**Bench sausage stuffer, hand-cranked, small size**

**Who and why**
- Butchers, delis and restaurant kitchens that fill small batches. Big fillers waste meat and cleaning time on these.
- One person cranks, guides the casing, then washes up.

**Capacity and feel**
- At least 1.8 L of minced meat per load.
- Filling: at most 0.25 L per turn of the crank, for even links.
- Drawing the piston out to reload: four turns or fewer.
- At most 60 N on the handle at 1.5 bar in the meat.
- Nozzle blocked and 100 N on the handle: no lasting deformation.
- A withdrawn piston stays where it is when let go.
- No air pockets pushed into the casing.

**Loading and washing**
- Packed from above with both hands: nothing over the opening, and no full cylinder to lift.
- Cylinder, piston and nozzle come off without tools.
- Daily washing with hot water and detergent. Food-contact rules: EU 1935/2004.

**Must fit**
- Casings made for a 16 mm filling tube, with at least 150 mm of straight tube to hold them.
- A 70 mm deep tray in front of the base, under the nozzle.
- A shelf 600 mm above the bench when put away, piston pushed in and handle off.
- Base no larger than 330 x 270 mm; nozzle and handle may overhang.
- 10 kg at most, so that one person can move it.

**Business**
- 3,000 a year.
- Works cost €130 or less, for a trade price near €290.

**Who makes it**
- A catering-equipment firm with sheet-metal, press, welding, polishing and machine shops. Regular suppliers do castings, forgings, gears, extrusions, plastics, rubber, springs, heat treatment, plating and standard parts.

# The design

**What one turn of the crank must do**

At 0.25 L a turn, 1.8 L takes 7.2 turns, but the piston must come out in four. No single-speed drive does both, whatever its mechanism. The machine needs two speeds.

Handle force follows from the volume per turn. I choose 0.224 L a turn and a 173 mm crank: 0.15 MPa x 224,000 mm³ / (2π x 173 mm) = 31 N before friction. With friction I estimate 50 N.

With the nozzle blocked, 100 N x 173 mm = 17 Nm on the filling shaft. After losses I take 4 bar in the meat as the design pressure.

**Layout**

| Choice | Alternative | Why it loses |
|---|---|---|
| Upright cylinder | Lying cylinder | 1.8 L in a 117 mm bore needs 167 mm of travel; cylinder plus withdrawn rod is 334 mm before any drive, against 330 mm |
| Rack with two input shafts | Screw | At 0.25 L a turn it also needs seven turns to withdraw, or a release nut |
| Crank moved between shafts | One shaft with a gear shifter | Adds a sliding gear, lever and detent; the cost aim rules it out |
| Tilting cylinder | Fixed cylinder, swinging head | The head's latch would have to carry the pressing force |
| 117 mm bore | 140 mm | Rack force at 4 bar rises from 4.3 to 6.2 kN |
| 117 mm bore | 100 mm | The same capacity needs 74 mm more height: 595 mm under a 600 mm shelf |

The cylinder is 208 mm high. Its outlet turns forward in an elbow under the floor, so the meat leaves at the lowest point. The floor stands 130 mm above the bench, which puts the nozzle's underside at 84 mm, over the tray.

**Two speeds from one pair of gears**

The upper shaft carries a 12-tooth, module 2 pinion in the rack: 2π x 12 mm = 75 mm a turn. A 47-tooth gear pinned to it meshes with 13 teeth on the lower shaft, so one lower turn moves the piston 75.4 x 13/47 = 20.9 mm. Both shafts end in the same splines for one crank. The crank's arm is offset to clear the upper domed nut on the upright.

A wave washer presses the lower shaft between thrust washers with 210 N. With a friction coefficient of 0.1 on faces of 7.5 and 8.5 mm mean radius, that is 336 Nmm, or 336 x 3.6 / 12 = 101 N at the rack. Rack and piston weigh about 16 N. A crank left level adds about 180 Nmm / 12 mm = 15 N from the upper shaft, but 180 x 3.6 / 12 = 54 N from the lower one, 70 N in all. The piston mustn't drop beside packing hands, and a wave washer of 70 N would hold only 112 x 3.6 / 12 = 34 N. The stiffer one takes 336 / 173 = 2 N on the handle in filling. On the margin of 101 N over 70 N I leave out a ratchet, but that takes a coefficient of at least 0.07, which greased faces may not give. The choice stays open until the slip torque is measured in the food-grade grease; if the piston creeps, a ratchet must go in.

The gear sits between two walls of the seat, so its spring pin is pressed in place, with an anvil reaching through a window in the seat's web. Blocked, the pin carries 62 Nm / 18 mm = 3.4 kN a side.

**The pressing force stays out of the base**

It runs from the rack through meat, cylinder floor, brackets and studs into two uprights, and back through the gear seat. Four M8 seat bolts share 4.3 kN: 1,075 N / (8 x 2 mm) = 67 MPa at each hole in 2 mm sheet. The base carries weight and the crank's reaction only.

The uprights stand 142 mm apart: 60 mm cylinder radius, 1 mm gap and a 10 mm stud head on each side.

**Tilt, lift off, wash**

The lower brackets have slots open downward on the lower studs, which are the pivot. The upper brackets have slots open forward, with a leaf catch in each. A piston in the bore prevents tilting. Raised, it stands 20 mm above the rim; the cylinder then leans back 45 degrees onto two stop pins and lifts away.

The piston unscrews from the rack by hand. The rack is 357 mm long so that, wound down out of mesh and lowered onto the deck, its top is 3 mm below its lower guide and it can be tipped out.

A spring-loaded vent in the piston passes air until meat pushes it shut, and opens again to break the vacuum on the way up.

**Materials and processes at 3,000 a year**

| Pieces | Material | Process and what it asks |
|---|---|---|
| Cylinder | 304, 1.5 mm | Drawn in four stages with anneals: no seam under the gasket; rounded floor corner |
| Base | 304, 1.5 mm | One shallow draw; sloping walls, generous bends |
| Uprights | 304, 2 mm | Laser, brake, curled edges |
| Covers | 304, 1 mm | Laser; gear and rear covers folded, with corner reliefs and weld nuts |
| Brackets | 304, 2 mm | Laser, folded, TIG-welded to the cylinder |
| Catch springs | 301 hard strip, 0.8 mm | Formed strip, spot-welded |
| Gear seat | Aluminium A356 | Gravity die casting with draft; shaft bores finished in line |
| Shafts, large gear | 16MnCr5 | Turned, hobbed, case-hardened, ground, plated |
| Rack | 17-4 PH bar, bought aged to H900 | Teeth cut, polished; no later heat treatment |
| Piston, nozzle nut | 304 | Investment-cast; working faces turned |
| Outlet, vent pin | 304 | Turned |
| Nozzle | 304, 1 mm | Spun bell, butt-welded to stock tube |
| Crank | Aluminium A380 | Die-cast; socket broached |
| Grip; gasket; feet | Phenolic; silicone; EPDM | Compression-moulded |
| Vent spring | Stainless wire | Coiled |

The cost aim decides for folded uprights instead of a cast frame, and for ready-aged rack bar instead of a hardened and straightened rack.

**Bought**

Short-radius weld elbow 48.3 mm, bronze bushes, thrust and wave washers, spring pin, weld studs and pins, weld nuts, M10 socket screws as cylinder studs, and all other fasteners. Two screw clamps go in the box; they aren't in the model yet. The bush beside the rack pinion is solid bronze because the pinion is overhung and loads it most.

**Order of assembly**

1. Spot-weld the catches into the upper brackets. Weld brackets, elbow and outlet to the cylinder, and tube to bell; polish.
2. Press the bushes into the seat, all but the slow shaft's outer one. Fit the slow shaft with its washers and press that bush in behind it. Then fit the gear and fast shaft; press in the pin and grease.
3. Weld the foot studs to the base and the stop pins to the uprights; fit feet and cylinder studs. Bolt the uprights to the base with the seat between them.
4. Fit the covers and slide on the crank. Wind in the rack from below and screw on the piston with its vent and gasket.
5. Hang the cylinder, wind the piston down, then tighten the seat bolts, so that the bore centres the head.
6. Fit nozzle and nut.

**Check against the brief**

| Target | Verdict |
|---|---|
| 1.8 L | Met upright: 2.17 L below the rim, about 2.05 L once the gasket is in the bore. To be tested as packed: at 45 degrees, level with the lower lip, it holds about 1.56 L; if the meat doesn't stay heaped above that, the cylinder must be about 22 mm higher |
| 0.25 L a turn | Met: 0.224 L |
| Withdraw in four turns | Met: 222 / 75.4 = 2.9 |
| 60 N at 1.5 bar | To be tested: 31 N before friction, about 50 N estimated |
| 100 N, nozzle blocked | To be tested at the deck under the clamps; the rack's tooth flanks need 1,000 MPa yield and have 1,170 MPa; the stresses at 4 bar in the cylinder's 1.5 mm floor and in the brackets still have to be worked out |
| Withdrawn piston stays | To be tested: 101 N of friction at the rack against 70 N with the crank left level on the lower shaft |
| No air pockets | To be tested |
| Nothing over the opening, no lifting | Met: at 45 degrees the mouth's front edge is over 20 mm behind the raised piston |
| Off without tools | Met; taking the vent apart needs two screwdrivers |
| 16 mm tube, 150 mm straight | Met: 172 mm |
| 70 mm tray | Met: 84 mm |
| 600 mm shelf | Met: 521 mm; in use the raised rack reaches 743 mm |
| Base 330 x 270 mm | Met: 296 x 238 mm |
| 10 kg | To be tested: 8.8 kg estimated, 9.8 kg with both clamps |
| Daily hot washing | To be tested: the parts that touch meat are stainless steel and silicone, but the vent's spring sits in a 13 mm deep pocket; if that doesn't rinse clean, the pin must be made to come out by hand |
| Food contact | To be tested |
| €130 | Not costed; served by the folded frame, rack bar, bought elbow and single crank |

The rack's bar follows from its flanks: their contact pressure is about 960 MPa at 1.5 bar, which 420 bar of 600 MPa yield would bear. Blocked, it is about 1,600 MPa, and flanks of 420 would bed in slightly. The rack bar must have more than 600 x 1,600 / 960 = 1,000 MPa yield, so I take 17-4 PH aged to H900, with 1,170 MPa; it costs more and cuts more slowly.

Other trade-offs:
- The machine has to be clamped for filling. Loose, about 86 N x 93 mm / 587 mm = 14 N forward or back on the grip at the top of its turn starts to tip it, and the hand that could hold it should guide the casing. The two screw clamps in the box hold the deck down over the feet on the crank's side, at the bench's edge. Against 100 N on the grip, one of them must hold (100 N x 587 mm - 86 N x 93 mm) / 175 mm = 290 N. They open 80 mm, for a bench up to 50 mm thick, and reach 50 mm in. The deck's strength and the rubber feet's give under them have to be tested, and they add cost and up to 0.5 kg each.
- The lower cover has a 32 mm hole round the 22 mm rack and no wiper, under greased gears. The grease must be food grade.
- The seat has no dowels, so centring is repeated whenever its bolts are loosened.
- The crank has no catch on its splines.
- About 0.16 L of meat stays in elbow and outlet (1,590 mm² x 98 mm).

design.py (build123d, millimetres) builds the pieces and their assembly, and ends with product, the parts list, where each made piece names the folder of its shop programs. Its other words: bodies: what moves as one, the first standing still; joins: how the copies of a body hold; joints: a tree, each at 0 in the pose drawn; after: joints that move first; holds_by: the pair that keeps a setting, or hand, or load; stops: copies that meet at the end of a range; couples: gears, screws, belts and cables; springs: their two ends; order: each copy with the way it comes from, and how far; show: about six seconds of the product at work; comes_out: pulls right out; bends: pressed aside as the other moves; yearly: how many are made in a year; spec: the ratings, loads, sizes and flows of such a product. Part 1 of 2:

FILE: design.py
"""Vertical two-speed hand sausage stuffer, 2 litres. The nozzle points to -y, the crank is on +x."""
from math import acos, cos, degrees, hypot, pi, radians, sin, sqrt, tan

from build123d import *


# Base and feet
DECK = 26
BASE_T, BASE_L, BASE_W, BASE_R = 1.5, 252, 194, 7
BASE_SLOPE, BASE_H, RIM_OUT, RIM_R, BASE_BEND, BASE_COVE = 13.5, 21, 22, 14, 3.5, 7
FOOT_X, FOOT_Y, FOOT_D, FOOT_BORE, FOOT_WEB, FOOT_HOLE = 111, 82, 24, 13, 6, 6.6
FOOT_H = DECK - BASE_T

# Uprights, with heights above the deck
SPAN, UPRIGHT_T, UPRIGHT_H, WEB_W, CURL_R = 142, 2, 470, 96, 3
FLANGE_L, FLANGE_W, FLANGE_BOLT, FLANGE_PITCH = 32, 102, 18, 72
LOWER_STUD, UPPER_STUD, FAST_H = 133, 282, 420
BOLT_Y, BOLT_ZS = -6, (30, -49)  # seat bolts, from the fast shaft's height
SHAFT_HOLE, M4_HOLE, M5_HOLE, M8_HOLE, M10_HOLE = 16, 4.5, 5.5, 9, 10.5
INSIDE, OUTSIDE, TOP, FAST_Z = SPAN / 2, SPAN / 2 + UPRIGHT_T, DECK + UPRIGHT_H, DECK + FAST_H

# Covers
COVER_T, COVER_H, COVER_D, COVER_L, COVER_FLANGE = 1, 113, 102, 141, 16
SCREW_Y, SCREW_ZS, UNDER_SCREW_X, RACK_HOLE, HUB_HOLE = 41, (15, 101), 55, 24, 32
COVER_RELIEF = 4
GEAR_COVER, REAR_COVER = (COVER_H, COVER_D), (COVER_H - COVER_T, COVER_FLANGE)  # height, reach of the top
COVER_Z = TOP - COVER_H

# Gears, 20 degree involute, in food-grade grease: (module, teeth, profile shift)
RACK_PINION, SLOW_PINION, WHEEL = (2, 12, 0.3), (1.25, 13, 0.4), (1.25, 47, -0.4)
SPLINES, SPLINE_D, SPLINE_L, SPLINE_PLAY, GROOVE_CIRCLE, SPLINE_GROOVE = 6, 13.8, 22, 0.08, 14.2, 4
PRESSURE, BACKLASH = radians(20), 0.12
FAST_Y, SLOW_ANGLE = 18, 238
CENTRES, RATIO = WHEEL[0] * (WHEEL[1] + SLOW_PINION[1]) / 2, WHEEL[1] / SLOW_PINION[1]
SLOW_Y, SLOW_DZ = FAST_Y + CENTRES * cos(radians(SLOW_ANGLE)), CENTRES * sin(radians(SLOW_ANGLE))

# Shafts, along x from the rack's axis. Bushes and thrust washers: (bore, outside, length)
FAST_END, SLOW_END = 94, 100  # the slow shaft bottoms in the crank's socket with the hub 1.2 clear of the seat bolt beside it
MID_BUSH, MID_FLANGE = (18, 24, 22), (30, 3)  # solid bronze, for the 22 MPa of a blocked nozzle
END_BUSH, INNER_BUSH, OUTER_BUSH = (18, 24, 12), (12, 16, 16), (14, 20, 14)  # sintered, ISO 2795
INNER_WASHER, OUTER_WASHER = (12, 18, 1.2), (14, 20, 1.5)  # hardened, DIN 988 S
WAVE, WAVE_FREE = (15, 19.5, 3), 4.6  # its friction holds the raised piston, even with the crank left level on the slow shaft
PINION_W, WHEEL_W, WHEEL_HUB_D, WHEEL_L, PIN_D, PIN_Z = 24, 12, 28, 22, 5, 17
HUB_SLOT = 9.5  # depth of the slot that holds the pin's far end and lets the anvil's fork reach the shaft
CENTRE_HOLE, PLAY, END_PLAY, INNER_BUSH_X = 2, 0.04, 0.5, 16
WHEEL_X = PINION_W / 2 + MID_BUSH[2] + END_PLAY
WAVE_X = INSIDE - OUTER_BUSH[2] - OUTER_WASHER[2] - WAVE[2]
SLOW_TEETH = (INNER_BUSH_X + INNER_BUSH[2] + INNER_WASHER[2], WAVE_X - OUTER_WASHER[2])
RELIEF_R, RELIEF_UNDER = 1, 0.5
FAST_RELIEFS = [(MID_BUSH[0] - RELIEF_UNDER, PINION_W / 2 + RELIEF_R)]
SLOW_RELIEFS = [(INNER_BUSH[0] - RELIEF_UNDER, SLOW_TEETH[0] - RELIEF_R), (OUTER_BUSH[0] - RELIEF_UNDER, SLOW_TEETH[1] + RELIEF_R)]

# Gear seat, from the rack's axis at the fast shaft's height
SEAT_FRONT, SEAT_WEB, SEAT_TOP, SEAT_BOTTOM, SEAT_DRAFT, SEAT_STOCK = -23, 7, 41, -60, 2, 3
GUIDE_BUSH, GUIDE_D, ARM_BACK = (22, 25, 20), 36, 5  # wrapped bush to ISO 3547
MID_WALL, END_WALL, SEAT_BACK, SEAT_THREAD, SEAT_DRILL = (12.2, 31.5), 56.5, 35, 15, 19
SPOT_D, SPOT_X = MID_FLANGE[0] + 4, PINION_W / 2 + MID_FLANGE[1]
ANVIL_WINDOW = (14, 20, 4)  # width, height, corner: an anvil passes the web and backs hub and shaft while their pin is pressed
GUIDE_ZS = (SEAT_BOTTOM, SEAT_TOP - GUIDE_BUSH[2] - 1)

# Rack. Its teeth run out at the top: wound down onto the deck, it is 3 clear of its lower guide and tips out for washing
RACK_D, RACK_L, RACK_FLAT, RACK_PLAIN, FIRST_GAP, RACK_THREAD, RACK_DRILL = 22, 357, 20, 36, 45, 21, 26
RACK_PITCH, PINION_R = pi * RACK_PINION[0], RACK_PINION[0] * RACK_PINION[1] / 2
PITCH_LINE = FAST_Y - PINION_R - RACK_PINION[0] * RACK_PINION[2]
RACK_GAPS = round((RACK_L - FIRST_GAP) / RACK_PITCH) + 1

# Cylinder, brackets and outlet
BORE, WALL, CYLINDER_H, CYLINDER_Z, FLOOR_R, BEAD_R = 117, 1.5, 208, 130, 4.5, 2.1
FLOOR_SLOPE, FLOOR_LAND = radians(10), 27  # a cone round the elbow's flat land, to bear a blocked nozzle
BRACKET_T, BRACKET_W, BRACKET_PLAY, BRIM_ANGLE, BRIM_PAST = 2, 44, 0.5, 28, 2  # each brim touches the wall at this angle and runs on so far
SLOT_W, SLOT_LEAD, JAW_W, STUD_HEAD = 16.4, 2.5, 17.6, 16  # the lower slots carry, the upper jaws clear
LOWER_BRACKET, UPPER_BRACKET, JAW_Z, JAW_Y, TOE, TOE_L = (-18, 28), (-32, 16), -10.5, -4, 6, 4
TILT, STOP_D, STOP_L, STOP_UP = 45, 7.1, 10, 24  # tilted, the lower brackets lean on two pins, so far along their legs from the studs
LEAF_T, LEAF_W, LEAF_R, LEAF_TOP, LEAF_Z = 0.8, 6, 3.2, 6, -10  # catch springs, which let go at about 14 N on the rim
LEAF_RISE, LEAF_LEAD, LEAF_PAST, LEAF_TIP, LEAF_FREE = 30, 25, 2.5, 11, 2  # slopes and lengths of the hump, degrees of preload
ELBOW_D, ELBOW_BORE, ELBOW_R = 48.3, 45, 38.1  # short-radius weld elbow, ASME B16.9 NPS 1 1/2
OUTLET_L, OUTLET_THREAD, THREAD_D, THREAD_PITCH = 38, 14, 56, 2  # M56 x 2
BRACKET_X = INSIDE - BRACKET_PLAY
LEAF_X = BRACKET_X - 2 * BRACKET_T - LEAF_W / 2
OUTLET_Z, OUTLET_FACE = CYLINDER_Z - ELBOW_R, ELBOW_R + OUTLET_L

# Nut and nozzle
NUT_D, NUT_L, NUT_LIP, NUT_BORE, NUT_CHAMFER, NUT_RELIEF = 65, 20, 3.5, 47.4, 1, 4  # the bore centres the bell within 0.2
LOBE_R, LOBE_TIP, LOBE_ROOT, LOBE_BACK, LOBE_T, LOBE_TURN = 49, 14, 40, 12, 4.5, 6
BELL_T, BELL_FLANGE, BELL_D, BELL_H, NECK_H = 1, 53.5, ELBOW_BORE, 20, 29
TUBE_D, TUBE_L = 16, 172
NECK_D, NOZZLE_TIP = TUBE_D - 2 * BELL_T, OUTLET_FACE + NECK_H + TUBE_L

# Piston, gasket and vent
PISTON_D, PISTON_T, PISTON_RIM, PISTON_H, RIM_BORE, PISTON_CHAMFER = BORE - 1.6, 5, 17, 28, 100, 3
SPIGOT_D, SPIGOT_PITCH, SPIGOT_DRILL, SPIGOT_L, SPIGOT_NECK = 12, 1.75, 10.2, 18, (9.4, 3)  # M12, screws into the rack by hand
HUB_D, GROOVE_D, GROOVE_Z, GROOVE_W, GASKET_BORE, LIP_D = 28, 107, 5, 8, 106, BORE + 1
VENT_R, VENT_BOSS_D, VENT_HOLE, VENT_RECESS, VENT_POCKET, VENT_SLOT = 33, 25, 7.2, (20, 4.5), (10.5, 13), 3
VENT_HEAD, VENT_STEM, VENT_LIFT, VENT_THREAD, VENT_DRILL, DRIVER_SLOT = (16, 2.5), 6, 2, 9, 11, (2, 1.2)
SPRING_D, SPRING_WIRE, SPRING_FREE = 8.5, 0.6, 15
VENT_Z = VENT_RECESS[1] - VENT_LIFT
SPRING_L = VENT_POCKET[1] - VENT_Z

# Crank and grip, along x from the hub's mouth
CRANK_X, CRANK_R, CRANK_ANGLE, CRANK_HUB_D, CRANK_HUB_L = 75.5, 173, 300, 26, 25
ARM_W, ARM_T, ARM_ROOT, ARM_OFFSET, KNEE_R, EYE_D, CRANK_DRAFT = 16, 11, 14, 48.5, 43, 19, 1.5
FLUTE_W, FLUTE_DEPTH = 7.5, 3
SOCKET_L, SOCKET_PILOT, CHIP_ROOM = FAST_END - CRANK_X, 10.3, 2
GRIP_L, GRIP_DS, GRIP_END, GRIP_BORE, GRIP_RECESS, GRIP_CREST, AXLE_L = 70, (17, 21.5, 27), 9, 8.3, (17, 8), 3.5, 80

# Bought fasteners: thread -> (head or across flats, height)
HEX_HEAD, NUTS, PAN_HEAD = {8: (13, 5.3)}, {5: (8, 4.7), 8: (13, 6.8), 10: (16, 8)}, {4: (8, 3.1), 5: (9.5, 3.7), 8: (16, 6)}
WELD_NUTS = {4: (7, 3.5, 5), 5: (9, 4.2, 6)}  # DIN 928, with the hole in the sheet
LOCK_WASHERS = {4: (7.6, 0.9), 8: (14.8, 2), 10: (18.1, 2.2)}

RACK_Z = FAST_Z - PINION_R * radians(CRANK_ANGLE % (360 / RACK_PINION[1])) - FIRST_GAP - 34 * RACK_PITCH
PISTON_Z = RACK_Z - PISTON_H
DOWN = CYLINDER_Z + WALL + (PISTON_D / 2 - PISTON_CHAMFER - FLOOR_LAND) * tan(FLOOR_SLOPE) - PISTON_Z
UP = FAST_Z + SEAT_BOTTOM - RACK_Z
FEED = RACK_PITCH * RACK_PINION[1] / 360
PIN_ANGLE = 360 - CRANK_ANGLE  # the gear's pin points at the anvil's window
SLOW_PHASE = SLOW_ANGLE + 180 + 180 / SLOW_PINION[1] + (SLOW_ANGLE - CRANK_ANGLE) * RATIO

LOW = (Align.CENTER, Align.CENTER, Align.MIN)
HIGH = (Align.CENTER, Align.CENTER, Align.MAX)
SIDES = (1, -1)


def path(corners, close=False):
    """A wire through corners (x, y) or (x, y, radius)."""
    points, edges = [Vector(*c[:2]) for c in corners], []
    joints = []
    for k, (corner, point) in enumerate(zip(corners, points)):
        if len(corner) == 2:
            joints.append((point, point))
            continue
        back, on = (points[k - 1] - point).normalized(), (points[(k + 1) % len(points)] - point).normalized()
        half = acos(back.dot(on)) / 2
        joints.append((point + back * corner[2] / tan(half), point + on * corner[2] / tan(half), -back))
    for joint, following in zip(joints, joints[1:] + joints[:1]):
        if len(joint) == 3:
            edges.append(Edge.make_tangent_arc(joint[0], joint[2], joint[1]))
        if (close or joint is not joints[-1]) and (following[0] - joint[1]).length > 1e-6:
            edges.append(Edge.make_line(joint[1], following[0]))
    return Wire(edges)


def outline(corners):
    """A face inside corners (x, y) or (x, y, radius)."""
    return Face(path(corners, close=True))


def turned(corners):
    """A body of revolution about Z, from corners (r, z) or (r, z, radius)."""
    with BuildPart() as body:
        with BuildSketch(Plane.XZ):
            add(outline(corners))
        revolve(axis=Axis.Z)
    return body.part


def tip_d(module, count, shift):
    return module * (count + 2 + 2 * shift)


def root_d(module, count, shift):
    return module * (count - 2.5 + 2 * shift)


def polar(r, angle):
    return r * cos(radians(angle)), r * sin(radians(angle))


def flank(module, count, shift):
    """Points (radius, degrees from the tooth's middle) up one involute flank."""
    base, root, tip = module * count / 2 * cos(PRESSURE), root_d(module, count, shift) / 2, tip_d(module, count, shift) / 2 + 0.1
    half = (pi / 2 + 2 * shift * tan(PRESSURE) - BACKLASH / module) / count + tan(PRESSURE) - PRESSURE
    radii = [max(base, root) + (tip - max(base, root)) * k / 4 for k in range(5)]
    return [(r, degrees(half - tan(acos(base / r)) + acos(base / r))) for r in radii]


def tooth_gaps(gear, z0, z1):
    """What the hob takes out between z0 and z1, leaving a tooth on +X."""
    side, root, step = flank(*gear), root_d(*gear) / 2, 360 / gear[1]
    near, far = [polar(r, a) for r, a in side], [polar(r, step - a) for r, a in side]
    floor = polar(root, side[0][1]), polar(root, step / 2), polar(root, step - side[0][1])
    with BuildSketch() as gap:
        with BuildLine():
            Spline(near)
            Polyline(near[-1], polar(side[-1][0] + 1, step / 2), far[-1])
            Spline(far)
            ThreePointArc(floor)
            if root < side[0][0]:
                Line(floor[0], near[0])
                Line(floor[2], far[0])
        make_face()
    with BuildPart() as gaps:
        with BuildSketch(Plane.XY.offset(z0)):
            with PolarLocations(0, gear[1]):
                add(gap.sketch)
        extrude(amount=z1 - z0)
    return gaps.part


def drilled(d, depth):
    """A blind hole down from z = 0, with the point of a 140 degree drill."""
    return turned([(0, 0), (d / 2, 0), (d / 2, -depth), (0, -depth - drill_point(d))])


def drill_point(d):
    return d / 2 * tan(radians(20))


def tapped(d, drill, length, depth):
    return drilled(drill, depth) + Solid.make_cylinder(d / 2, length, Plane.XY.offset(-length))


def grid(x, y):
    return [(i * x, j * y) for i in SIDES for j in SIDES]


# Frame

def base_form(inset):
    """The base as a solid: its outside at inset 0, its inside at BASE_T. The deck is z = 0."""
    ledge, shrink = BASE_SLOPE + inset, inset * tan(pi / 8)
    with BuildPart() as form:
        with BuildSketch(Plane.XY.offset(-inset)):
            RectangleRounded(BASE_L - 2 * shrink, BASE_W - 2 * shrink, BASE_R - shrink)
        extrude(amount=-BASE_SLOPE, taper=-45)
        with BuildSketch(Plane.XY.offset(-ledge)):
            RectangleRounded(BASE_L + 2 * (RIM_OUT - inset), BASE_W + 2 * (RIM_OUT - inset), RIM_R - inset)
        extrude(amount=ledge - BASE_H)
        step = form.faces().filter_by(Plane.XY).sort_by(Axis.Z)[1]
        fillet(step.outer_wire().edges() + form.faces().sort_by(Axis.Z)[-1].edges(), BASE_BEND + BASE_T - inset)
        fillet(form.faces().filter_by(Plane.XY).sort_by(Axis.Z)[1].inner_wires()[0].edges(), BASE_COVE + inset)
    return form.part


BASE_BOLTS = grid(INSIDE + FLANGE_BOLT, FLANGE_PITCH / 2)


def make_base():
    with BuildPart() as base:
        add(base_form(0))
        add(base_form(BASE_T), mode=Mode.SUBTRACT)
        with Locations(*BASE_BOLTS):
            Hole(M8_HOLE / 2)
    return base.part


def make_foot():
    return turned([(FOOT_HOLE / 2, FOOT_H), (FOOT_D / 2, FOOT_H), (FOOT_D / 2 - 1.5, 0, 1.5), (FOOT_BORE / 2 + 0.5, 0, 0.5),
                   (FOOT_BORE / 2, FOOT_H - FOOT_WEB, 0.5), (FOOT_HOLE / 2, FOOT_H - FOOT_WEB)])


def upright_holes(side):
    """(y, z, diameter) of the holes in an upright's web; only the right one passes the shafts."""
    holes = [(0, z, M10_HOLE) for z in (LOWER_STUD, UPPER_STUD)] + [(BOLT_Y, FAST_H + z, M8_HOLE) for z in BOLT_ZS]
    holes += [(s * SCREW_Y, UPRIGHT_H - COVER_H + z, M5_HOLE) for s in SIDES for z in SCREW_ZS]
    return holes + [(FAST_Y, FAST_H, SHAFT_HOLE), (SLOW_Y, FAST_H + SLOW_DZ, SHAFT_HOLE)] * (side > 0)


def make_upright(side):
    t = UPRIGHT_T
    with BuildPart() as upright:
        with BuildSketch(Plane.XZ):
            add(outline([(0, UPRIGHT_H), (0, 0, 2 * t), (2 * t, 0), (2 * t, t), (t, t, t), (t, UPRIGHT_H)]))
        extrude(amount=WEB_W / 2, both=True)
        with BuildSketch(Plane.XY.offset(2 * t)):  # curled edges
            with Locations((t + CURL_R, WEB_W / 2), (t + CURL_R, -WEB_W / 2)):
                Circle(CURL_R + t)
                Circle(CURL_R, mode=Mode.SUBTRACT)
            Rectangle(FLANGE_L, WEB_W, mode=Mode.SUBTRACT)
        extrude(amount=UPRIGHT_H - 2 * t)
        with BuildSketch():  # foot flange
            add(outline([(2 * t, -FLANGE_W / 2), (FLANGE_L, -FLANGE_W / 2, t), (FLANGE_L, FLANGE_W / 2, t), (2 * t, FLANGE_W / 2)]))
            with Locations(*[(FLANGE_BOLT, s * FLANGE_PITCH / 2) for s in SIDES]):
                Circle(M8_HOLE / 2, mode=Mode.SUBTRACT)
        extrude(amount=t)
        with BuildSketch(Plane.YZ):
            for y, z, d in upright_holes(side):
                with Locations((y, z)):
                    Circle(d / 2)
        extrude(amount=t, mode=Mode.SUBTRACT)
        if side < 0:
            mirror(about=Plane.YZ, mode=Mode.REPLACE)
    return upright.part


def cover_nuts(d):
    """Where a cover's weld nuts sit: M5 inside the side flanges, M4 on the lower one."""
    if d == 4:
        return [Pos(s * UNDER_SCREW_X, -SCREW_Y, COVER_T) for s in SIDES]
    return [Pos(s * (INSIDE - COVER_T), -SCREW_Y, z) * Rot(0, -90 * s, 0) for s in SIDES for z in SCREW_ZS]


def cover_panel(height, reach):
    """A panel at -y with a flange at each side and below, and a top that reaches back so far."""
    t, y, toe = COVER_T, -COVER_D / 2, COVER_FLANGE - COVER_D / 2
    with BuildPart() as cover:
        with BuildSketch(Plane.YZ):
            add(outline([(toe, 0), (toe, t), (y + t, t, t), (y + t, height - t, t), (y + reach, height - t), (y + reach, height), (y, height, 2 * t), (y, 0, 2 * t)]))
        extrude(amount=COVER_L / 2, both=True)
        with Locations(*[(s * INSIDE, y, z) for s in SIDES for z in (0, height)]):  # corner reliefs
            Box(2 * COVER_RELIEF, 4 * t, 4 * t, mode=Mode.SUBTRACT)
        with Locations(*[(s * INSIDE, y, 0) for s in SIDES]):
            Box(4 * t, 4 * t, height, align=LOW, mode=Mode.SUBTRACT)
        with BuildSketch(Plane.XY.offset(2 * t)):
            add(outline([(INSIDE - 2 * t, y), (INSIDE, y, 2 * t), (INSIDE, toe), (INSIDE - t, toe), (INSIDE - t, y + t, t), (INSIDE - 2 * t, y + t)]))
            mirror(about=Plane.YZ)
        extrude(amount=height - 4 * t, dir=(0, 0, 1))
        for d in WELD_NUTS:
            with Locations(*cover_nuts(d)):
                Hole(WELD_NUTS[d][2] / 2, t)
    return cover.part


def make_gear_cover():  # front and top; the brake can't fold the back on as well
    with BuildPart() as cover:
        add(cover_panel(*GEAR_COVER))
        Hole(RACK_HOLE / 2)
    return cover.part


def make_rear_cover():
    return cover_panel(*REAR_COVER)


def make_lower_cover():
    with BuildPart() as cover:
        with BuildSketch():
            RectangleRounded(COVER_L, COVER_D, 2)
            Circle(HUB_HOLE / 2, mode=Mode.SUBTRACT)
            with Locations(*grid(UNDER_SCREW_X, SCREW_Y)):
                Circle(M4_HOLE / 2, mode=Mode.SUBTRACT)
        extrude(amount=COVER_T)
    return cover.part

# Drive

def seat_casting():
    """The gear seat as cast: a web with two ribs that guide the rack and two walls that carry the shafts. The die parts at its flat front."""
    back, end, floor, low, r = SEAT_BACK, INSIDE + SEAT_STOCK, SEAT_FRONT + SEAT_WEB, SEAT_BOTTOM - SEAT_STOCK, GUIDE_D / 2
    lean = lambda y: (y - SEAT_FRONT) * tan(radians(SEAT_DRAFT))
    with BuildPart() as pocket:
        with BuildSketch(Plane.XZ.offset(-floor)):
            z0, z1 = GUIDE_ZS[0] + GUIDE_BUSH[2] + 1, GUIDE_ZS[1] - 1
            add(outline([(-2 * end, z0), (MID_WALL[0], z0, 4), (MID_WALL[0], z1, 4), (-2 * end, z1)]))
        extrude(amount=2 * back, dir=(0, 1, 0), taper=-SEAT_DRAFT)
        fillet(pocket.faces().sort_by(Axis.Y)[0].edges().sort_by(Axis.X)[1:], 3)
    with BuildPart() as seat:
        with BuildSketch():
            add(outline([(-end, SEAT_FRONT), (end, SEAT_FRONT), (end - lean(back), back), (END_WALL + lean(back), back), (END_WALL, floor, 3), (MID_WALL[1], floor, 3),
                         (MID_WALL[1] - lean(back), back), (r / 2, back), (r / 2 - 1, r, 3), (0.5 - r, r, 9), (-r, ARM_BACK, 3), (lean(ARM_BACK) - end, ARM_BACK)]))
        extrude(amount=-low, both=True)
        with BuildSketch(Plane.YZ):
            add(outline([(SEAT_FRONT, low), (r + 1, low + lean(r), 3), (back - 1, -18, 14), (back - 1, 14, 14), (r + 1, SEAT_TOP, 3), (SEAT_FRONT, SEAT_TOP + lean(r))]))
        extrude(amount=end, both=True, mode=Mode.INTERSECT)
        add(pocket.part, mode=Mode.SUBTRACT)
        with BuildSketch(Plane.XZ.offset(-SEAT_FRONT)):
            with Locations((END_WALL - 0.5 - ANVIL_WINDOW[0] / 2, 0)):
                RectangleRounded(*ANVIL_WINDOW)
        extrude(amount=SEAT_WEB + 3, dir=(0, 1, 0), taper=-SEAT_DRAFT, mode=Mode.SUBTRACT)
    return seat.part

def make_gear_seat():
    with BuildPart() as seat:
        add(seat_casting())
        with Locations((0, 0, SEAT_BOTTOM)):
            Box(SPAN, 200, 200, align=LOW, mode=Mode.INTERSECT)
        Hole(GUIDE_BUSH[1] / 2)
        right = Plane.YZ.offset(INSIDE)
        with Locations(right * Pos(FAST_Y, 0)):
            Hole(MID_BUSH[1] / 2, INSIDE)
        with Locations(Plane.YZ.offset(SPOT_X) * Pos(FAST_Y, 0)):  # seat of the middle bush's flange
            Cylinder(SPOT_D / 2, SPOT_X, align=HIGH, mode=Mode.SUBTRACT)
        with Locations(right * Pos(SLOW_Y, SLOW_DZ)):
            Cylinder(OUTER_BUSH[1] / 2, INSIDE - END_WALL + 5, align=HIGH, mode=Mode.SUBTRACT)
            Cylinder(INNER_BUSH[1] / 2, INSIDE - INNER_BUSH_X, align=HIGH, mode=Mode.SUBTRACT)
            add(drilled(INNER_BUSH[0] + 1, INSIDE - MID_WALL[0] + 1), mode=Mode.SUBTRACT)
        for z in BOLT_ZS:
            with Locations(right * Pos(BOLT_Y, z)):
                Cylinder(4, INSIDE - END_WALL + 5, align=HIGH, mode=Mode.SUBTRACT)
            with Locations(Plane((-INSIDE, BOLT_Y, z), z_dir=(-1, 0, 0))):
                add(tapped(8, 6.8, SEAT_THREAD, SEAT_DRILL), mode=Mode.SUBTRACT)
    return seat.part


def splined_end(end):
    return [(SPLINE_D / 2, end - 1), (SPLINE_D / 2 - 1, end)]


def splined_shaft(profile, reliefs):
    """A turned shaft with a centre hole and splines at its end, and a grinding relief (diameter, z) at each shoulder."""
    end = profile[-1][1]
    with BuildPart() as shaft:
        add(turned([(0, profile[0][1]), *profile, (CENTRE_HOLE, end), (0, end - CENTRE_HOLE)]))
        for d, z in reliefs:
            with Locations((0, 0, z)):
                Torus(d / 2 + RELIEF_R, RELIEF_R, mode=Mode.SUBTRACT)
        with BuildSketch(Plane.XY.offset(end)):
            with PolarLocations(GROOVE_CIRCLE / 2, SPLINES, 180 / SPLINES):
                Circle(SPLINE_GROOVE / 2)
        extrude(amount=-SPLINE_L, mode=Mode.SUBTRACT)
    return shaft.part


def fast_shaft_profile(stock=0):
    """The tooth ends slope back, so that only the plain shoulder under them meets the bush."""
    r, root, tip, w = (MID_BUSH[0] - PLAY) / 2 + stock, root_d(*RACK_PINION) / 2, tip_d(*RACK_PINION) / 2, PINION_W / 2
    return [(tip - 1, -w), (tip, 1 - w), (tip, w - 1), (root, w), (r, w), (r, INSIDE - 1.5), (r - 1, INSIDE - 0.5), (SPLINE_D / 2, INSIDE - 0.5), *splined_end(FAST_END)]


def on_pin(z, out=0):
    """On the spring pin's axis, so far out from the shaft's, for a gear whose face lies at z. Local z points the way the pin goes in."""
    return Rot(0, 0, PIN_ANGLE) * Pos(out, 0, z + PIN_Z) * Rot(0, -90, 0)


def make_fast_shaft():
    with BuildPart() as shaft:
        add(splined_shaft(fast_shaft_profile(), FAST_RELIEFS))
        add(tooth_gaps(RACK_PINION, -PINION_W / 2, PINION_W / 2), mode=Mode.SUBTRACT)
        with Locations(on_pin(WHEEL_X)):
            Hole(PIN_D / 2)
    return shaft.part


def slow_shaft_profile(stock=0):
    inner, outer, tip = (INNER_BUSH[0] - PLAY) / 2 + stock, (OUTER_BUSH[0] - PLAY) / 2 + stock, tip_d(*SLOW_PINION) / 2
    z0, z1 = SLOW_TEETH
    return [(inner - 0.5, INNER_BUSH_X), (inner, INNER_BUSH_X + 0.5), (inner, z0), (tip - 0.5, z0), (tip, z0 + 0.5), (tip, z1 - 0.5), (tip - 0.5, z1),
            (outer, z1), (outer, INSIDE), (SPLINE_D / 2, INSIDE + 1), *splined_end(SLOW_END)]


def make_slow_shaft():
    with BuildPart() as shaft:
        add(splined_shaft(slow_shaft_profile(), SLOW_RELIEFS))
        add(tooth_gaps(SLOW_PINION, *SLOW_TEETH), mode=Mode.SUBTRACT)
    return shaft.part


def large_gear_profile(stock=0):
    """Corners of the bore, the rim and the hub."""
    r, tip, hub = MID_BUSH[0] / 2 - stock, tip_d(*WHEEL) / 2, WHEEL_HUB_D / 2
    return ([(r + 0.5, WHEEL_L), (r, WHEEL_L - 0.5), (r, 0.5), (r + 0.5, 0)], [(tip - 0.5, 0), (tip, 0.5), (tip, WHEEL_W - 0.5), (tip - 0.5, WHEEL_W)],
            [(hub, WHEEL_W, 1), (hub, WHEEL_L - 0.5), (hub - 0.5, WHEEL_L)])


def make_large_gear():
    with BuildPart() as gear:
        add(turned(sum(large_gear_profile(), [])))
        add(tooth_gaps(WHEEL, 0, WHEEL_W), mode=Mode.SUBTRACT)
        with Locations(on_pin(0, WHEEL_HUB_D / 2)):
            Cylinder(PIN_D / 2, WHEEL_HUB_D / 2, align=LOW, mode=Mode.SUBTRACT)
        with Locations(Rot(0, 0, PIN_ANGLE) * Pos(-WHEEL_HUB_D / 2, 0, WHEEL_L)):
            Box(WHEEL_HUB_D, PIN_D, HUB_SLOT, align=HIGH, mode=Mode.SUBTRACT)
    return gear.part


def make_rack():
    r, m = RACK_D / 2, RACK_PINION[0]
    root, top = PITCH_LINE - 1.25 * m, PITCH_LINE + 1.5 * m
    half = lambda y: (RACK_PITCH / 2 + BACKLASH) / 2 + (y - PITCH_LINE) * tan(PRESSURE)
    with BuildPart() as rack:
        add(turned([(0, 0), (r - 1, 0), (r, 1), (r, RACK_L - 1), (r - 1, RACK_L), (0, RACK_L)]))
        with BuildSketch(Plane.XZ.offset(-PITCH_LINE - m)):  # the flat of the tooth tips
            with Locations((0, RACK_PLAIN + RACK_L / 2)):
                SlotOverall(RACK_L, RACK_FLAT, rotation=90)
        extrude(amount=-r, mode=Mode.SUBTRACT)
        with BuildSketch(Plane.YZ):
            with Locations(*[(0, FIRST_GAP + k * RACK_PITCH) for k in range(RACK_GAPS)]):
                Polygon((root, -half(root)), (top, -half(top)), (top, half(top)), (root, half(root)), align=None)
        extrude(amount=r, both=True, mode=Mode.SUBTRACT)
        add(Rot(180, 0, 0) * tapped(SPIGOT_D, SPIGOT_DRILL, RACK_THREAD, RACK_DRILL), mode=Mode.SUBTRACT)
    return rack.part


def arm_faces(sink=0):
    """Corners (r, z) along the crank arm's outer and inner face, sunk in by so much."""
    out, inn, end = ARM_OFFSET - sink, ARM_OFFSET - ARM_T + sink, CRANK_R + 2 * EYE_D
    outer = [(-end, CRANK_HUB_L - sink), (CRANK_HUB_D / 2 - 3 + sink / 3, CRANK_HUB_L - sink, 4), (KNEE_R + sink / 3, out, 18 - sink), (end, out)]
    inner = [(-end, ARM_ROOT + sink), (CRANK_HUB_D / 2 + 0.5 - sink / 3, ARM_ROOT + sink), (KNEE_R + 5 - sink / 3, inn, 12 + sink), (end, inn)]
    return outer, inner


def arm_band(sink=0):
    outer, inner = arm_faces(sink)
    with BuildPart() as band:
        with BuildSketch(Plane.XZ):
            add(outline(inner + outer[::-1]))
        extrude(amount=CRANK_HUB_D, both=True)
    return band.part


def crank_casting():
    """The crank before its holes: a hub, an offset arm fluted on both faces, and an eye."""
    hub = CRANK_HUB_D / 2
    with BuildPart() as flutes:
        for z, way in ((ARM_ROOT, 1), (ARM_OFFSET, -1)):
            with BuildPart() as flute:
                with BuildSketch(Plane.XY.offset(z)):
                    SlotCenterPoint(((CRANK_R - 1) / 2, 0), (hub + (1 if way > 0 else 4.5), 0), FLUTE_W)
                extrude(amount=way * ARM_OFFSET, taper=-CRANK_DRAFT)
                outer, inner = arm_faces(FLUTE_DEPTH)
                face = outer if way > 0 else inner
                with BuildSketch(Plane.XZ):
                    add(outline(face + [(face[-1][0], way * 100), (face[0][0], way * 100)]))
                extrude(amount=hub, both=True, mode=Mode.INTERSECT)
                fillet(flute.edges(Select.NEW), 1)
    with BuildPart() as crank:
        with BuildSketch(Plane.XY.offset(ARM_ROOT)) as plan:
            Circle(hub)
            Rectangle(CRANK_R, ARM_W, align=(Align.MIN, Align.CENTER))
            with Locations((CRANK_R, 0)):
                Circle(EYE_D / 2)
            fillet(plan.vertices().filter_by(lambda v: abs(v.Y) > 1), 3)
        extrude(amount=ARM_OFFSET, taper=CRANK_DRAFT)
        add(arm_band(), mode=Mode.INTERSECT)
        add(flutes.part, mode=Mode.SUBTRACT)
        with Locations((0, 0, ARM_ROOT)):
            Cone(hub - ARM_ROOT * tan(radians(CRANK_DRAFT)), hub, ARM_ROOT, align=HIGH)
    return crank.part


def socket():
    """The crank's splines as broached; the die's core is smaller and has draft."""
    with BuildSketch() as section:
        Circle(SPLINE_D / 2 + SPLINE_PLAY)
        with PolarLocations(GROOVE_CIRCLE / 2, SPLINES, 180 / SPLINES):
            Circle(SPLINE_GROOVE / 2 - SPLINE_PLAY, mode=Mode.SUBTRACT)
    return section.face()


def make_crank():
    with BuildPart() as crank:
        add(crank_casting())
        with BuildSketch():
            add(socket())
        extrude(amount=SOCKET_L, dir=(0, 0, 1), mode=Mode.SUBTRACT)
        Cylinder(SOCKET_PILOT / 2, SOCKET_L + CHIP_ROOM, align=LOW, mode=Mode.SUBTRACT)
        with Locations((CRANK_R, 0)):
            Hole(4)
    return crank.part


def make_grip():
    small, large, end = (d / 2 for d in GRIP_DS)
    bore, recess, floor = GRIP_BORE / 2, GRIP_RECESS[0] / 2, GRIP_L - GRIP_RECESS[1]
    return turned([(bore + 0.3, 0), (small, 0, 2), (large, GRIP_L - GRIP_END, 1), (end - 0.1, GRIP_L - GRIP_END + 1, 2), (end, GRIP_L - GRIP_CREST), (end - 0.1, GRIP_L, 3),
                   (recess + 0.2, GRIP_L, 0.8), (recess, floor), (bore + 0.3, floor), (bore, GRIP_L / 2)])


# Food path

def cylinder_skin(out):
    """Corners (r, z) of the cylinder's inside (out = 0) or outside (out = WALL), from the axis over the bead."""
    r, top, bead = BORE / 2 + out, CYLINDER_H - out, BEAD_R + WALL - out
    land, floor = FLOOR_LAND + out * tan(FLOOR_SLOPE / 2), WALL - out
    return [(0, floor), (land, floor, 2 * FLOOR_R + out), (r, floor + (r - land) * tan(FLOOR_SLOPE), FLOOR_R + out), (r, top, bead), (r + 2 * bead, top, bead), (r + 2 * bead, top - bead)]


def make_cylinder():
    with BuildPart() as cylinder:
        add(turned(cylinder_skin(0) + cylinder_skin(WALL)[::-1]))
        Hole(ELBOW_BORE / 2)
    return cylinder.part


def lower_slot():
    """Opens downward, along the legs that lean on the stop pins: the weight keeps the tilted cylinder on its studs, and it lifts straight off."""
    r, mouth = SLOT_W / 2, LOWER_BRACKET[0]
    return [(-r - SLOT_LEAD, mouth), (-r, mouth + SLOT_LEAD), (-r, r, r), (r, r, r), (r, mouth + SLOT_LEAD), (r + SLOT_LEAD, mouth)]


def upper_slot():
    """Opens forward; its closed end stops the cylinder upright, and its lower jaw holds it down while the piston is withdrawn."""
    r, jaw, front = SLOT_W / 2, JAW_W / 2, -2 * BRACKET_W
    return [(JAW_Y, UPPER_BRACKET[1]), (JAW_Y, jaw), (r, jaw, r), (r, -jaw, r), (JAW_Y, -jaw), (-r - 2, JAW_Z), (front, JAW_Z), (front, UPPER_BRACKET[1])]


def toe_notches():
    """(side, z0, z1) of the notch that leaves two toes on each brim of an upper bracket."""
    return [(-1, UPPER_BRACKET[0] + TOE, JAW_Z - TOE), (1, UPPER_BRACKET[0] + 2 * TOE, UPPER_BRACKET[1] - 2 * TOE)]


def brim(out):
    """Corner at the leg, and tip, of a bracket's rear brim: on its underside (out = 0) or its outer face (out = BRACKET_T)."""
    touch, along = Vector(polar(BORE / 2 + WALL + out, BRIM_ANGLE)) - Vector(BRACKET_X, 0), Vector(polar(1, BRIM_ANGLE + 90))
    corner, tip = touch + along * (BRACKET_W / 2 - BRACKET_T + out - touch.Y) / along.Y, touch + along * BRIM_PAST
    return (corner.X, corner.Y), (tip.X, tip.Y)


def make_bracket(heights, slot, notches=()):
    """A hat section about its stud's axis X, with the web's outer face at x = 0 and the brims on the cylinder."""
    t, w = BRACKET_T, BRACKET_W / 2
    (heel, under), (root, tip) = brim(0), brim(t)
    half = [(0, w, 2 * t), (*root, t), tip, under, (*heel, 2 * t), (-t, w - t, t)]
    with BuildPart() as bracket:
        with BuildSketch(Plane.XY.offset(heights[0])):
            add(outline(half + [(c[0], -c[1], *c[2:]) for c in half[::-1]]))
        extrude(amount=heights[1] - heights[0])
        with BuildSketch(Plane.YZ):
            add(outline(slot))
        extrude(amount=BRACKET_W, both=True, mode=Mode.SUBTRACT)
        for s, z0, z1 in notches:
            with Locations((tip[0], s * tip[1], z0)):
                Box(4 * t, 2 * TOE_L, z1 - z0, rotation=(0, 0, s * BRIM_ANGLE), align=LOW, mode=Mode.SUBTRACT)
    return bracket.part


def make_lower_bracket():
    return make_bracket(LOWER_BRACKET, lower_slot())


def make_upper_bracket(side):
    right = make_bracket(UPPER_BRACKET, upper_slot(), toe_notches())
    return right if side > 0 else mirror(right, about=Plane.YZ)


def leaf_line():
    """Corners (y, z) of the catch spring's middle line, about the upper stud: down the bracket's rear leg, forward under the head, and over a hump in front of it."""
    leg, r = BRACKET_W / 2 - BRACKET_T - LEAF_T / 2, LEAF_R + LEAF_T / 2
    touch, rise = Vector(polar((STUD_HEAD + LEAF_T) / 2, 270 - LEAF_RISE)), Vector(polar(1, 180 - LEAF_RISE))
    knee, crest = touch + rise * (LEAF_Z - touch.Y) / rise.Y, touch + rise * LEAF_PAST
    tip = crest - Vector(polar(LEAF_TIP, LEAF_LEAD))
    return [(leg, LEAF_TOP), (leg, LEAF_Z, r), (knee.X, knee.Y, r), (crest.X, crest.Y, r), (tip.X, tip.Y)]


def make_catch_spring():
    with BuildPart() as leaf:
        with BuildSketch(Plane.YZ):
            trace(path(leaf_line()), line_width=LEAF_T)
        extrude(amount=LEAF_W / 2, both=True)
    return leaf.part


def make_elbow():
    with BuildPart() as elbow:
        with BuildSketch():
            Circle(ELBOW_D / 2)
            Circle(ELBOW_BORE / 2, mode=Mode.SUBTRACT)
        revolve(axis=Axis((0, -ELBOW_R, 0), (-1, 0, 0)), revolution_arc=90)
    return elbow.part


def outlet_profile():
    r, neck, z = THREAD_D / 2, ELBOW_D / 2, OUTLET_L - OUTLET_THREAD
    return [(neck, 0), (neck, z - r + neck, 1), (r - 1.3, z - 1.3), (r, z), (r, OUTLET_L - 1.3), (r - 1.3, OUTLET_L)]


def make_outlet():
    return turned([(ELBOW_BORE / 2, 0), *outlet_profile(), (ELBOW_BORE / 2, OUTLET_L)])


def nut_casting():
    """The nut before boring: its front face is z = 0, and three lobes slope back from it."""
    r = NUT_D / 2
    with BuildPart() as nut:
        with BuildSketch() as star:
            Circle(r)
            with PolarLocations(0, 3):
                Polygon((r - 8, -LOBE_ROOT / 2), (LOBE_R, -LOBE_TIP / 2), (LOBE_R, LOBE_TIP / 2), (r - 8, LOBE_ROOT / 2), align=None)
            fillet(star.vertices().filter_by(lambda v: abs(hypot(v.X, v.Y) - r) < 0.01 and v.Y != 0), 20)
            fillet(star.vertices().filter_by(lambda v: hypot(v.X, v.Y) > LOBE_R), 3)
        extrude(amount=LOBE_BACK)
        add(turned([(0, 0), (r - 1, 0, 3), (LOBE_R + 1, LOBE_BACK - LOBE_T), (LOBE_R + 1, LOBE_BACK), (0, LOBE_BACK)]), mode=Mode.INTERSECT)
        with Locations((0, 0, LOBE_BACK)):
            Cylinder(r, NUT_L - LOBE_BACK, align=LOW)
        fillet(nut.faces().sort_by(Axis.Z)[-1].edges(), 1)
    return nut.part


def make_nut():
    r, lip, c = THREAD_D / 2, NUT_BORE / 2, NUT_CHAMFER
    with BuildPart() as nut:
        add(nut_casting())
        add(turned([(0, 0), (lip + c, 0), (lip, c), (lip, NUT_LIP - c), (lip + c, NUT_LIP), (r + 0.2, NUT_LIP), (r + 0.2, NUT_LIP + NUT_RELIEF), (r, NUT_LIP + NUT_RELIEF),
                    (r, NUT_L), (0, NUT_L)]), mode=Mode.SUBTRACT)
    return nut.part


def bell_skin(out):
    """Corners (r, z) of the bell's inside (out = 0) or outside (out = BELL_T), from the flange's rim to the neck."""
    slope = radians(25)
    r, neck, shift = BELL_D / 2, NECK_D / 2, out * tan(pi / 4 - slope / 2)
    return [(BELL_FLANGE / 2, out), (r + out, out, 2 - out), (r + out, BELL_H - (r - neck) * tan(slope) + shift, 15 + out), (neck + out, BELL_H + shift, 3 - out), (neck + out, NECK_H)]


def make_bell():
    return turned(bell_skin(0) + bell_skin(BELL_T)[::-1])


def make_tube(bore, outside, length):
    with BuildPart() as tube:
        Cylinder(outside / 2, length, align=LOW)
        Hole(bore / 2)
    return tube.part


def make_bush(bore, outside, length, tight=0.04, play=0):
    """Its outside is so much over the seat's bore."""
    with BuildPart() as sleeve:
        add(make_tube(bore + play, outside + tight, length))
        chamfer(sleeve.edges().filter_by(GeomType.CIRCLE), 0.4)
    return sleeve.part


def make_middle_bush():
    with BuildPart() as sleeve:
        add(make_bush(*MID_BUSH))
        Cylinder(MID_FLANGE[0] / 2, MID_FLANGE[1], align=LOW)
        Cylinder(MID_BUSH[0] / 2 + 0.4, 0.4, align=LOW, mode=Mode.SUBTRACT)
        Hole(MID_BUSH[0] / 2)
    return sleeve.part


def make_thrust_washer(bore, outside, thickness):
    """At the middle of its tolerances, D12 and d12."""
    return make_tube(bore + 0.15, outside - 0.15, thickness)


def piston_casting(stock=0):
    """A dished disc with a rim, a hub and the vent's boss; stock lies on the faces that are turned."""
    r, rim, hub = PISTON_D / 2 + stock, RIM_BORE / 2, HUB_D / 2
    with BuildPart() as piston:
        add(turned([(0, -stock), (r, -stock), (r, PISTON_RIM), (rim + 0.5, PISTON_RIM, 1), (rim, PISTON_T, 3), (hub, PISTON_T + 3, 4), (hub, PISTON_H + stock), (0, PISTON_H + stock)]))
        with Locations((VENT_R, 0, 0)):
            Cylinder(VENT_BOSS_D / 2, PISTON_RIM, align=LOW)
        fillet(piston.edges(Select.NEW), 1)
        with BuildSketch(Plane.XZ):  # air passes under the washer
            with Locations((VENT_R, PISTON_RIM)):
                SlotOverall(2 * VENT_SLOT, VENT_SLOT, rotation=90)
        extrude(amount=VENT_BOSS_D / 2, both=True, mode=Mode.SUBTRACT)
    return piston.part

def spigot_profile():
    r, top = SPIGOT_D / 2, PISTON_H + SPIGOT_L
    return [(r - 1.2, top), (r, top - 1.2), (r, PISTON_H + SPIGOT_NECK[1])]


def make_piston():
    r, groove, neck = PISTON_D / 2, GROOVE_D / 2, SPIGOT_NECK[0] / 2
    with BuildPart() as piston:
        add(piston_casting())
        add(turned([(r - PISTON_CHAMFER, 0), (r + 1, 0), (r + 1, GROOVE_Z + GROOVE_W), (groove, GROOVE_Z + GROOVE_W), (groove, GROOVE_Z), (r, GROOVE_Z), (r, PISTON_CHAMFER)]), mode=Mode.SUBTRACT)
        add(turned([(0, PISTON_H + SPIGOT_L), *spigot_profile(), (neck, PISTON_H + SPIGOT_NECK[1]), (neck, PISTON_H), (0, PISTON_H)]))
        with Locations((VENT_R, 0, 0)):
            for d, depth in (VENT_RECESS, VENT_POCKET, (VENT_HOLE, PISTON_RIM)):
                Cylinder(d / 2, depth, align=LOW, mode=Mode.SUBTRACT)
    return piston.part


def make_gasket():  # stretched into its groove, lip down
    root, lip, h = GASKET_BORE / 2, LIP_D / 2, GROOVE_W - 0.4
    return turned([(root, 0), (root + 2, 0), (root + 3, 4.5, 0.4), (lip - 1.4, 0), (lip - 0.3, 0), (lip, 1.2), (root + 4, h, 0.5), (root, h)])


def vent_pin_profile():
    r, stem, top = VENT_HEAD[0] / 2, VENT_STEM / 2, PISTON_RIM - VENT_Z
    return [(0, -VENT_HEAD[1]), (r, -VENT_HEAD[1]), (r, 0), (stem, 0), (stem, top - 0.2), (stem - 0.2, top)]

def make_vent_pin():
    top = PISTON_RIM - VENT_Z
    with BuildPart() as pin:
        add(turned(vent_pin_profile() + [(0, top)]))
        add(Pos(0, 0, top) * tapped(4, 3.3, VENT_THREAD, VENT_DRILL), mode=Mode.SUBTRACT)
        with Locations((0, 0, -VENT_HEAD[1])):  # a screwdriver holds the pin here while its screw is turned
            Box(2 * VENT_HEAD[0], *DRIVER_SLOT, align=LOW, mode=Mode.SUBTRACT)
    return pin.part


# Bought fasteners

def hexagon(flats, height):
    r = flats / sqrt(3)
    with BuildPart() as head:
        with BuildSketch():
            RegularPolygon(r, 6)
        extrude(amount=height)
        add(turned([(0, 0), (flats / 2, 0), (r + 0.1, 0.8), (r + 0.1, height - 0.8), (flats / 2, height), (0, height)]), mode=Mode.INTERSECT)
    return head.part


def make_bolt(d, length):
    with BuildPart() as bolt:
        add(hexagon(*HEX_HEAD[d]))
        Cylinder(d / 2, length, align=HIGH)
    return bolt.part


def make_hex_nut(d):
    with BuildPart() as nut:
        add(hexagon(*NUTS[d]))
        Hole(d / 2)
    return nut.part


def make_dome_nut():
    with BuildPart() as nut:
        add(hexagon(*NUTS[10]))
        add(turned([(0, 0), (7.6, 0), (7.6, 20, 7.5), (0, 20)]))
        Cylinder(5, 12, align=LOW, mode=Mode.SUBTRACT)
    return nut.part


def make_pan_screw(d, length):
    head, height = PAN_HEAD[d]
    with BuildPart() as screw:
        add(turned([(0, -length), (d / 2, -length), (d / 2, 0), (head / 2, 0), (head / 2, height, 0.55 * height), (0, height)]))
        with Locations((0, 0, height)):
            for turn in (0, 90):
                Box(d, d / 5, height / 2, rotation=(0, 0, turn), align=HIGH, mode=Mode.SUBTRACT)
    return screw.part


def make_cylinder_stud():
    r = STUD_HEAD / 2
    with BuildPart() as screw:
        add(turned([(0, -14), (5, -14), (5, 0), (r, 0), (r, 9), (r - 0.9, 10), (0, 10)]))
        with BuildSketch(Plane.XY.offset(10)):
            RegularPolygon(4, 6, major_radius=False)
        extrude(amount=-4.5, mode=Mode.SUBTRACT)
    return screw.part


def make_weld_stud(d, flange, length):
    return turned([(0, 0), (flange / 2, 0), (flange / 2, -1), (d / 2, -1), (d / 2, -length), (0, -length)])


def make_weld_nut(d):
    side, height, _ = WELD_NUTS[d]
    with BuildPart() as nut:
        Box(side, side, height, align=LOW)
        Hole(d / 2)
    return nut.part


def make_lock_nut():
    with BuildPart() as nut:
        add(make_hex_nut(5))
        with Locations((0, 0, NUTS[5][1])):
            add(make_tube(5, 7.5, 1.5))
    return nut.part


def facing(x, y, z):
    """A place on the side of the frame that x lies on, with local z pointing outward."""
    return Location(Plane((x, y, z), x_dir=(0, 0, 1), z_dir=(x, 0, 0)))


def on_shaft(x, y, z, turn=0):
    return Location(Plane.YZ.shift_origin((0, y, z)).offset(x)) * Rot(0, 0, turn)


def on_outlet(y):
    """On the outlet's axis, y in front of the cylinder's, with local z pointing forward."""
    return Pos(0, -y, OUTLET_Z) * Rot(90, 0, 0)


if __name__ == "__main__":
    foot, bolt, hex_nut, dome_nut = make_foot(), make_bolt(8, 16), make_hex_nut(8), make_dome_nut()
    weld_stud, foot_washer, foot_nut = make_weld_stud(5, 6.5, 16), make_tube(5.3, 10, 1), make_lock_nut()
    side_screw, under_screw, guide_bush = make_pan_screw(5, 8), make_pan_screw(4, 6), make_bush(*GUIDE_BUSH, tight=0.06, play=0.1)
    side_nut, under_nut = make_weld_nut(5), make_weld_nut(4)
    washer_8, washer_10 = make_tube(8.2, *LOCK_WASHERS[8]), make_tube(10.2, *LOCK_WASHERS[10])
    stud, stop_pin, outer_washer = make_cylinder_stud(), make_weld_stud(STOP_D, 9, STOP_L), make_thrust_washer(*OUTER_WASHER)
    lower_bracket, catch_spring = make_lower_bracket(), make_catch_spring()
    stop = Vector((BRACKET_W + STOP_D) / 2, STOP_UP).rotate(Axis.Z, -TILT)
    flip = Rot(180, 0, 0)
    feet = [Pos(x, y, 0) for x, y in grid(FOOT_X, FOOT_Y)]
    studs = [facing(s * OUTSIDE, 0, DECK + z) for s in SIDES for z in (LOWER_STUD, UPPER_STUD)]
    seat_bolts = [facing(s * OUTSIDE, BOLT_Y, FAST_Z + z) for s in SIDES for z in BOLT_ZS]
    covers = [Pos(0, 0, COVER_Z) * Rot(0, 0, turn) for turn in (0, 180)]
    base_nuts = [Pos(x, y, FOOT_H) * flip for x, y in BASE_BOLTS]
    fast, slow = on_shaft(0, FAST_Y, FAST_Z, CRANK_ANGLE), on_shaft(0, SLOW_Y, FAST_Z + SLOW_DZ, SLOW_PHASE)
    crank = fast * Pos(0, 0, CRANK_X)
    eye = crank * Pos(CRANK_R, 0, ARM_OFFSET)
    axle_head = AXLE_L - ARM_T + 0.5
    piston = Pos(0, 0, PISTON_Z)
    vent = piston * Pos(VENT_R, 0, 0)
    assembly = Compound(children=[
        Pos(0, 0, DECK) * make_base(),  # Base-1
        *[p * foot for p in feet],  # Foot
        *[p * Pos(0, 0, FOOT_H) * weld_stud for p in feet],  # Foot stud
        *[p * Pos(0, 0, FOOT_H - FOOT_WEB) * flip * foot_washer for p in feet],  # Foot washer
        *[p * Pos(0, 0, FOOT_H - FOOT_WEB - 1) * flip * foot_nut for p in feet],  # Foot nut
        Pos(INSIDE, 0, DECK) * make_upright(1),  # Right upright-1
        Pos(-INSIDE, 0, DECK) * make_upright(-1),  # Left upright-1
        *[Pos(x, y, DECK + UPRIGHT_T) * bolt for x, y in BASE_BOLTS],  # Base bolt
        *[p * Pos(0, 0, LOCK_WASHERS[8][1]) * hex_nut for p in base_nuts],  # Base nut
        *[p * Pos(0, 0, LOCK_WASHERS[8][1]) * bolt for p in seat_bolts],  # Seat bolt
        *[p * washer_8 for p in base_nuts + seat_bolts],  # Lock washer M8
        *[p * Pos(0, 0, -UPRIGHT_T) * flip * stud for p in studs],  # Cylinder stud
        *[p * washer_10 for p in studs],  # Lock washer M10
        *[p * Pos(0, 0, LOCK_WASHERS[10][1]) * dome_nut for p in studs],  # Domed nut
        *[facing(s * INSIDE, stop.X, DECK + LOWER_STUD + stop.Y) * stop_pin for s in SIDES],  # Stop pin
        covers[0] * make_gear_cover(),  # Gear cover-1
        covers[1] * make_rear_cover(),  # Rear cover-1
        *[cover * p * side_nut for cover in covers for p in cover_nuts(5)],  # Weld nut M5
        *[cover * p * under_nut for cover in covers for p in cover_nuts(4)],  # Weld nut M4
        Pos(0, 0, COVER_Z - COVER_T) * make_lower_cover(),  # Lower cover-1
        *[facing(x, y, COVER_Z + z) * side_screw for x, y in grid(OUTSIDE, SCREW_Y) for z in SCREW_ZS],  # Cover screw
        *[Pos(x, y, COVER_Z - COVER_T) * flip * under_screw for x, y in grid(UNDER_SCREW_X, SCREW_Y)],  # Lower cover screw
        Pos(0, 0, FAST_Z) * make_gear_seat(),  # Gear seat-1
        *[Pos(0, 0, FAST_Z + z) * guide_bush for z in GUIDE_ZS],  # Guide bush
        fast * Pos(0, 0, PINION_W / 2) * make_middle_bush(),  # Middle bush-1
        fast * Pos(0, 0, INSIDE - END_BUSH[2]) * make_bush(*END_BUSH),  # End bush-1
        slow * Pos(0, 0, INNER_BUSH_X) * make_bush(*INNER_BUSH),  # Inner bush-1
        slow * Pos(0, 0, INSIDE - OUTER_BUSH[2]) * make_bush(*OUTER_BUSH),  # Outer bush-1
        slow * Pos(0, 0, INNER_BUSH_X + INNER_BUSH[2]) * make_thrust_washer(*INNER_WASHER),  # Inner thrust washer-1
        *[slow * Pos(0, 0, x) * outer_washer for x in (SLOW_TEETH[1], WAVE_X + WAVE[2])],  # Outer thrust washer
        slow * Pos(0, 0, WAVE_X) * make_tube(*WAVE),  # Wave washer-1
        fast * make_fast_shaft(),  # Fast shaft-1
        fast * Pos(0, 0, WHEEL_X) * make_large_gear(),  # Large gear-1
        fast * on_pin(WHEEL_X, WHEEL_HUB_D / 2) * make_tube(3, PIN_D + 0.05, WHEEL_HUB_D),  # Spring pin-1
        slow * make_slow_shaft(),  # Slow shaft-1
        Pos(0, 0, RACK_Z) * make_rack(),  # Rack-1
        crank * make_crank(),  # Crank-1
        eye * hex_nut,  # Axle nut-1
        eye * Pos(0, 0, axle_head) * make_pan_screw(8, AXLE_L),  # Grip axle-1
        eye * Pos(0, 0, NUTS[8][1] + END_PLAY) * make_grip(),  # Grip-1
        piston * make_piston(),  # Piston-1
        piston * Pos(0, 0, GROOVE_Z + 0.2) * make_gasket(),  # Gasket-1
        vent * Pos(0, 0, VENT_Z) * make_vent_pin(),  # Vent pin-1
        vent * Pos(0, 0, VENT_Z) * make_tube(SPRING_D - 2 * SPRING_WIRE, SPRING_D, SPRING_L),  # Vent spring-1
        vent * Pos(0, 0, PISTON_RIM) * make_tube(4.3, 9, 0.8),  # Vent washer-1
        vent * Pos(0, 0, PISTON_RIM + 0.8) * make_tube(4.1, *LOCK_WASHERS[4]),  # Lock washer M4-1
        vent * Pos(0, 0, PISTON_RIM + 0.8 + LOCK_WASHERS[4][1]) * make_pan_screw(4, 8),  # Vent screw-1
        Pos(0, 0, CYLINDER_Z) * make_cylinder(),  # Cylinder-1
        *[Rot(0, 0, turn) * Pos(BRACKET_X, 0, DECK + LOWER_STUD) * lower_bracket for turn in (0, 180)],  # Lower bracket
        Pos(BRACKET_X, 0, DECK + UPPER_STUD) * make_upper_bracket(1),  # Right upper bracket-1
        Pos(-BRACKET_X, 0, DECK + UPPER_STUD) * make_upper_bracket(-1),  # Left upper bracket-1
        *[Pos(s * LEAF_X, 0, DECK + UPPER_STUD) * catch_spring for s in SIDES],  # Catch spring
        Pos(0, 0, CYLINDER_Z) * make_elbow(),  # Elbow-1
        on_outlet(ELBOW_R) * make_outlet(),  # Outlet-1
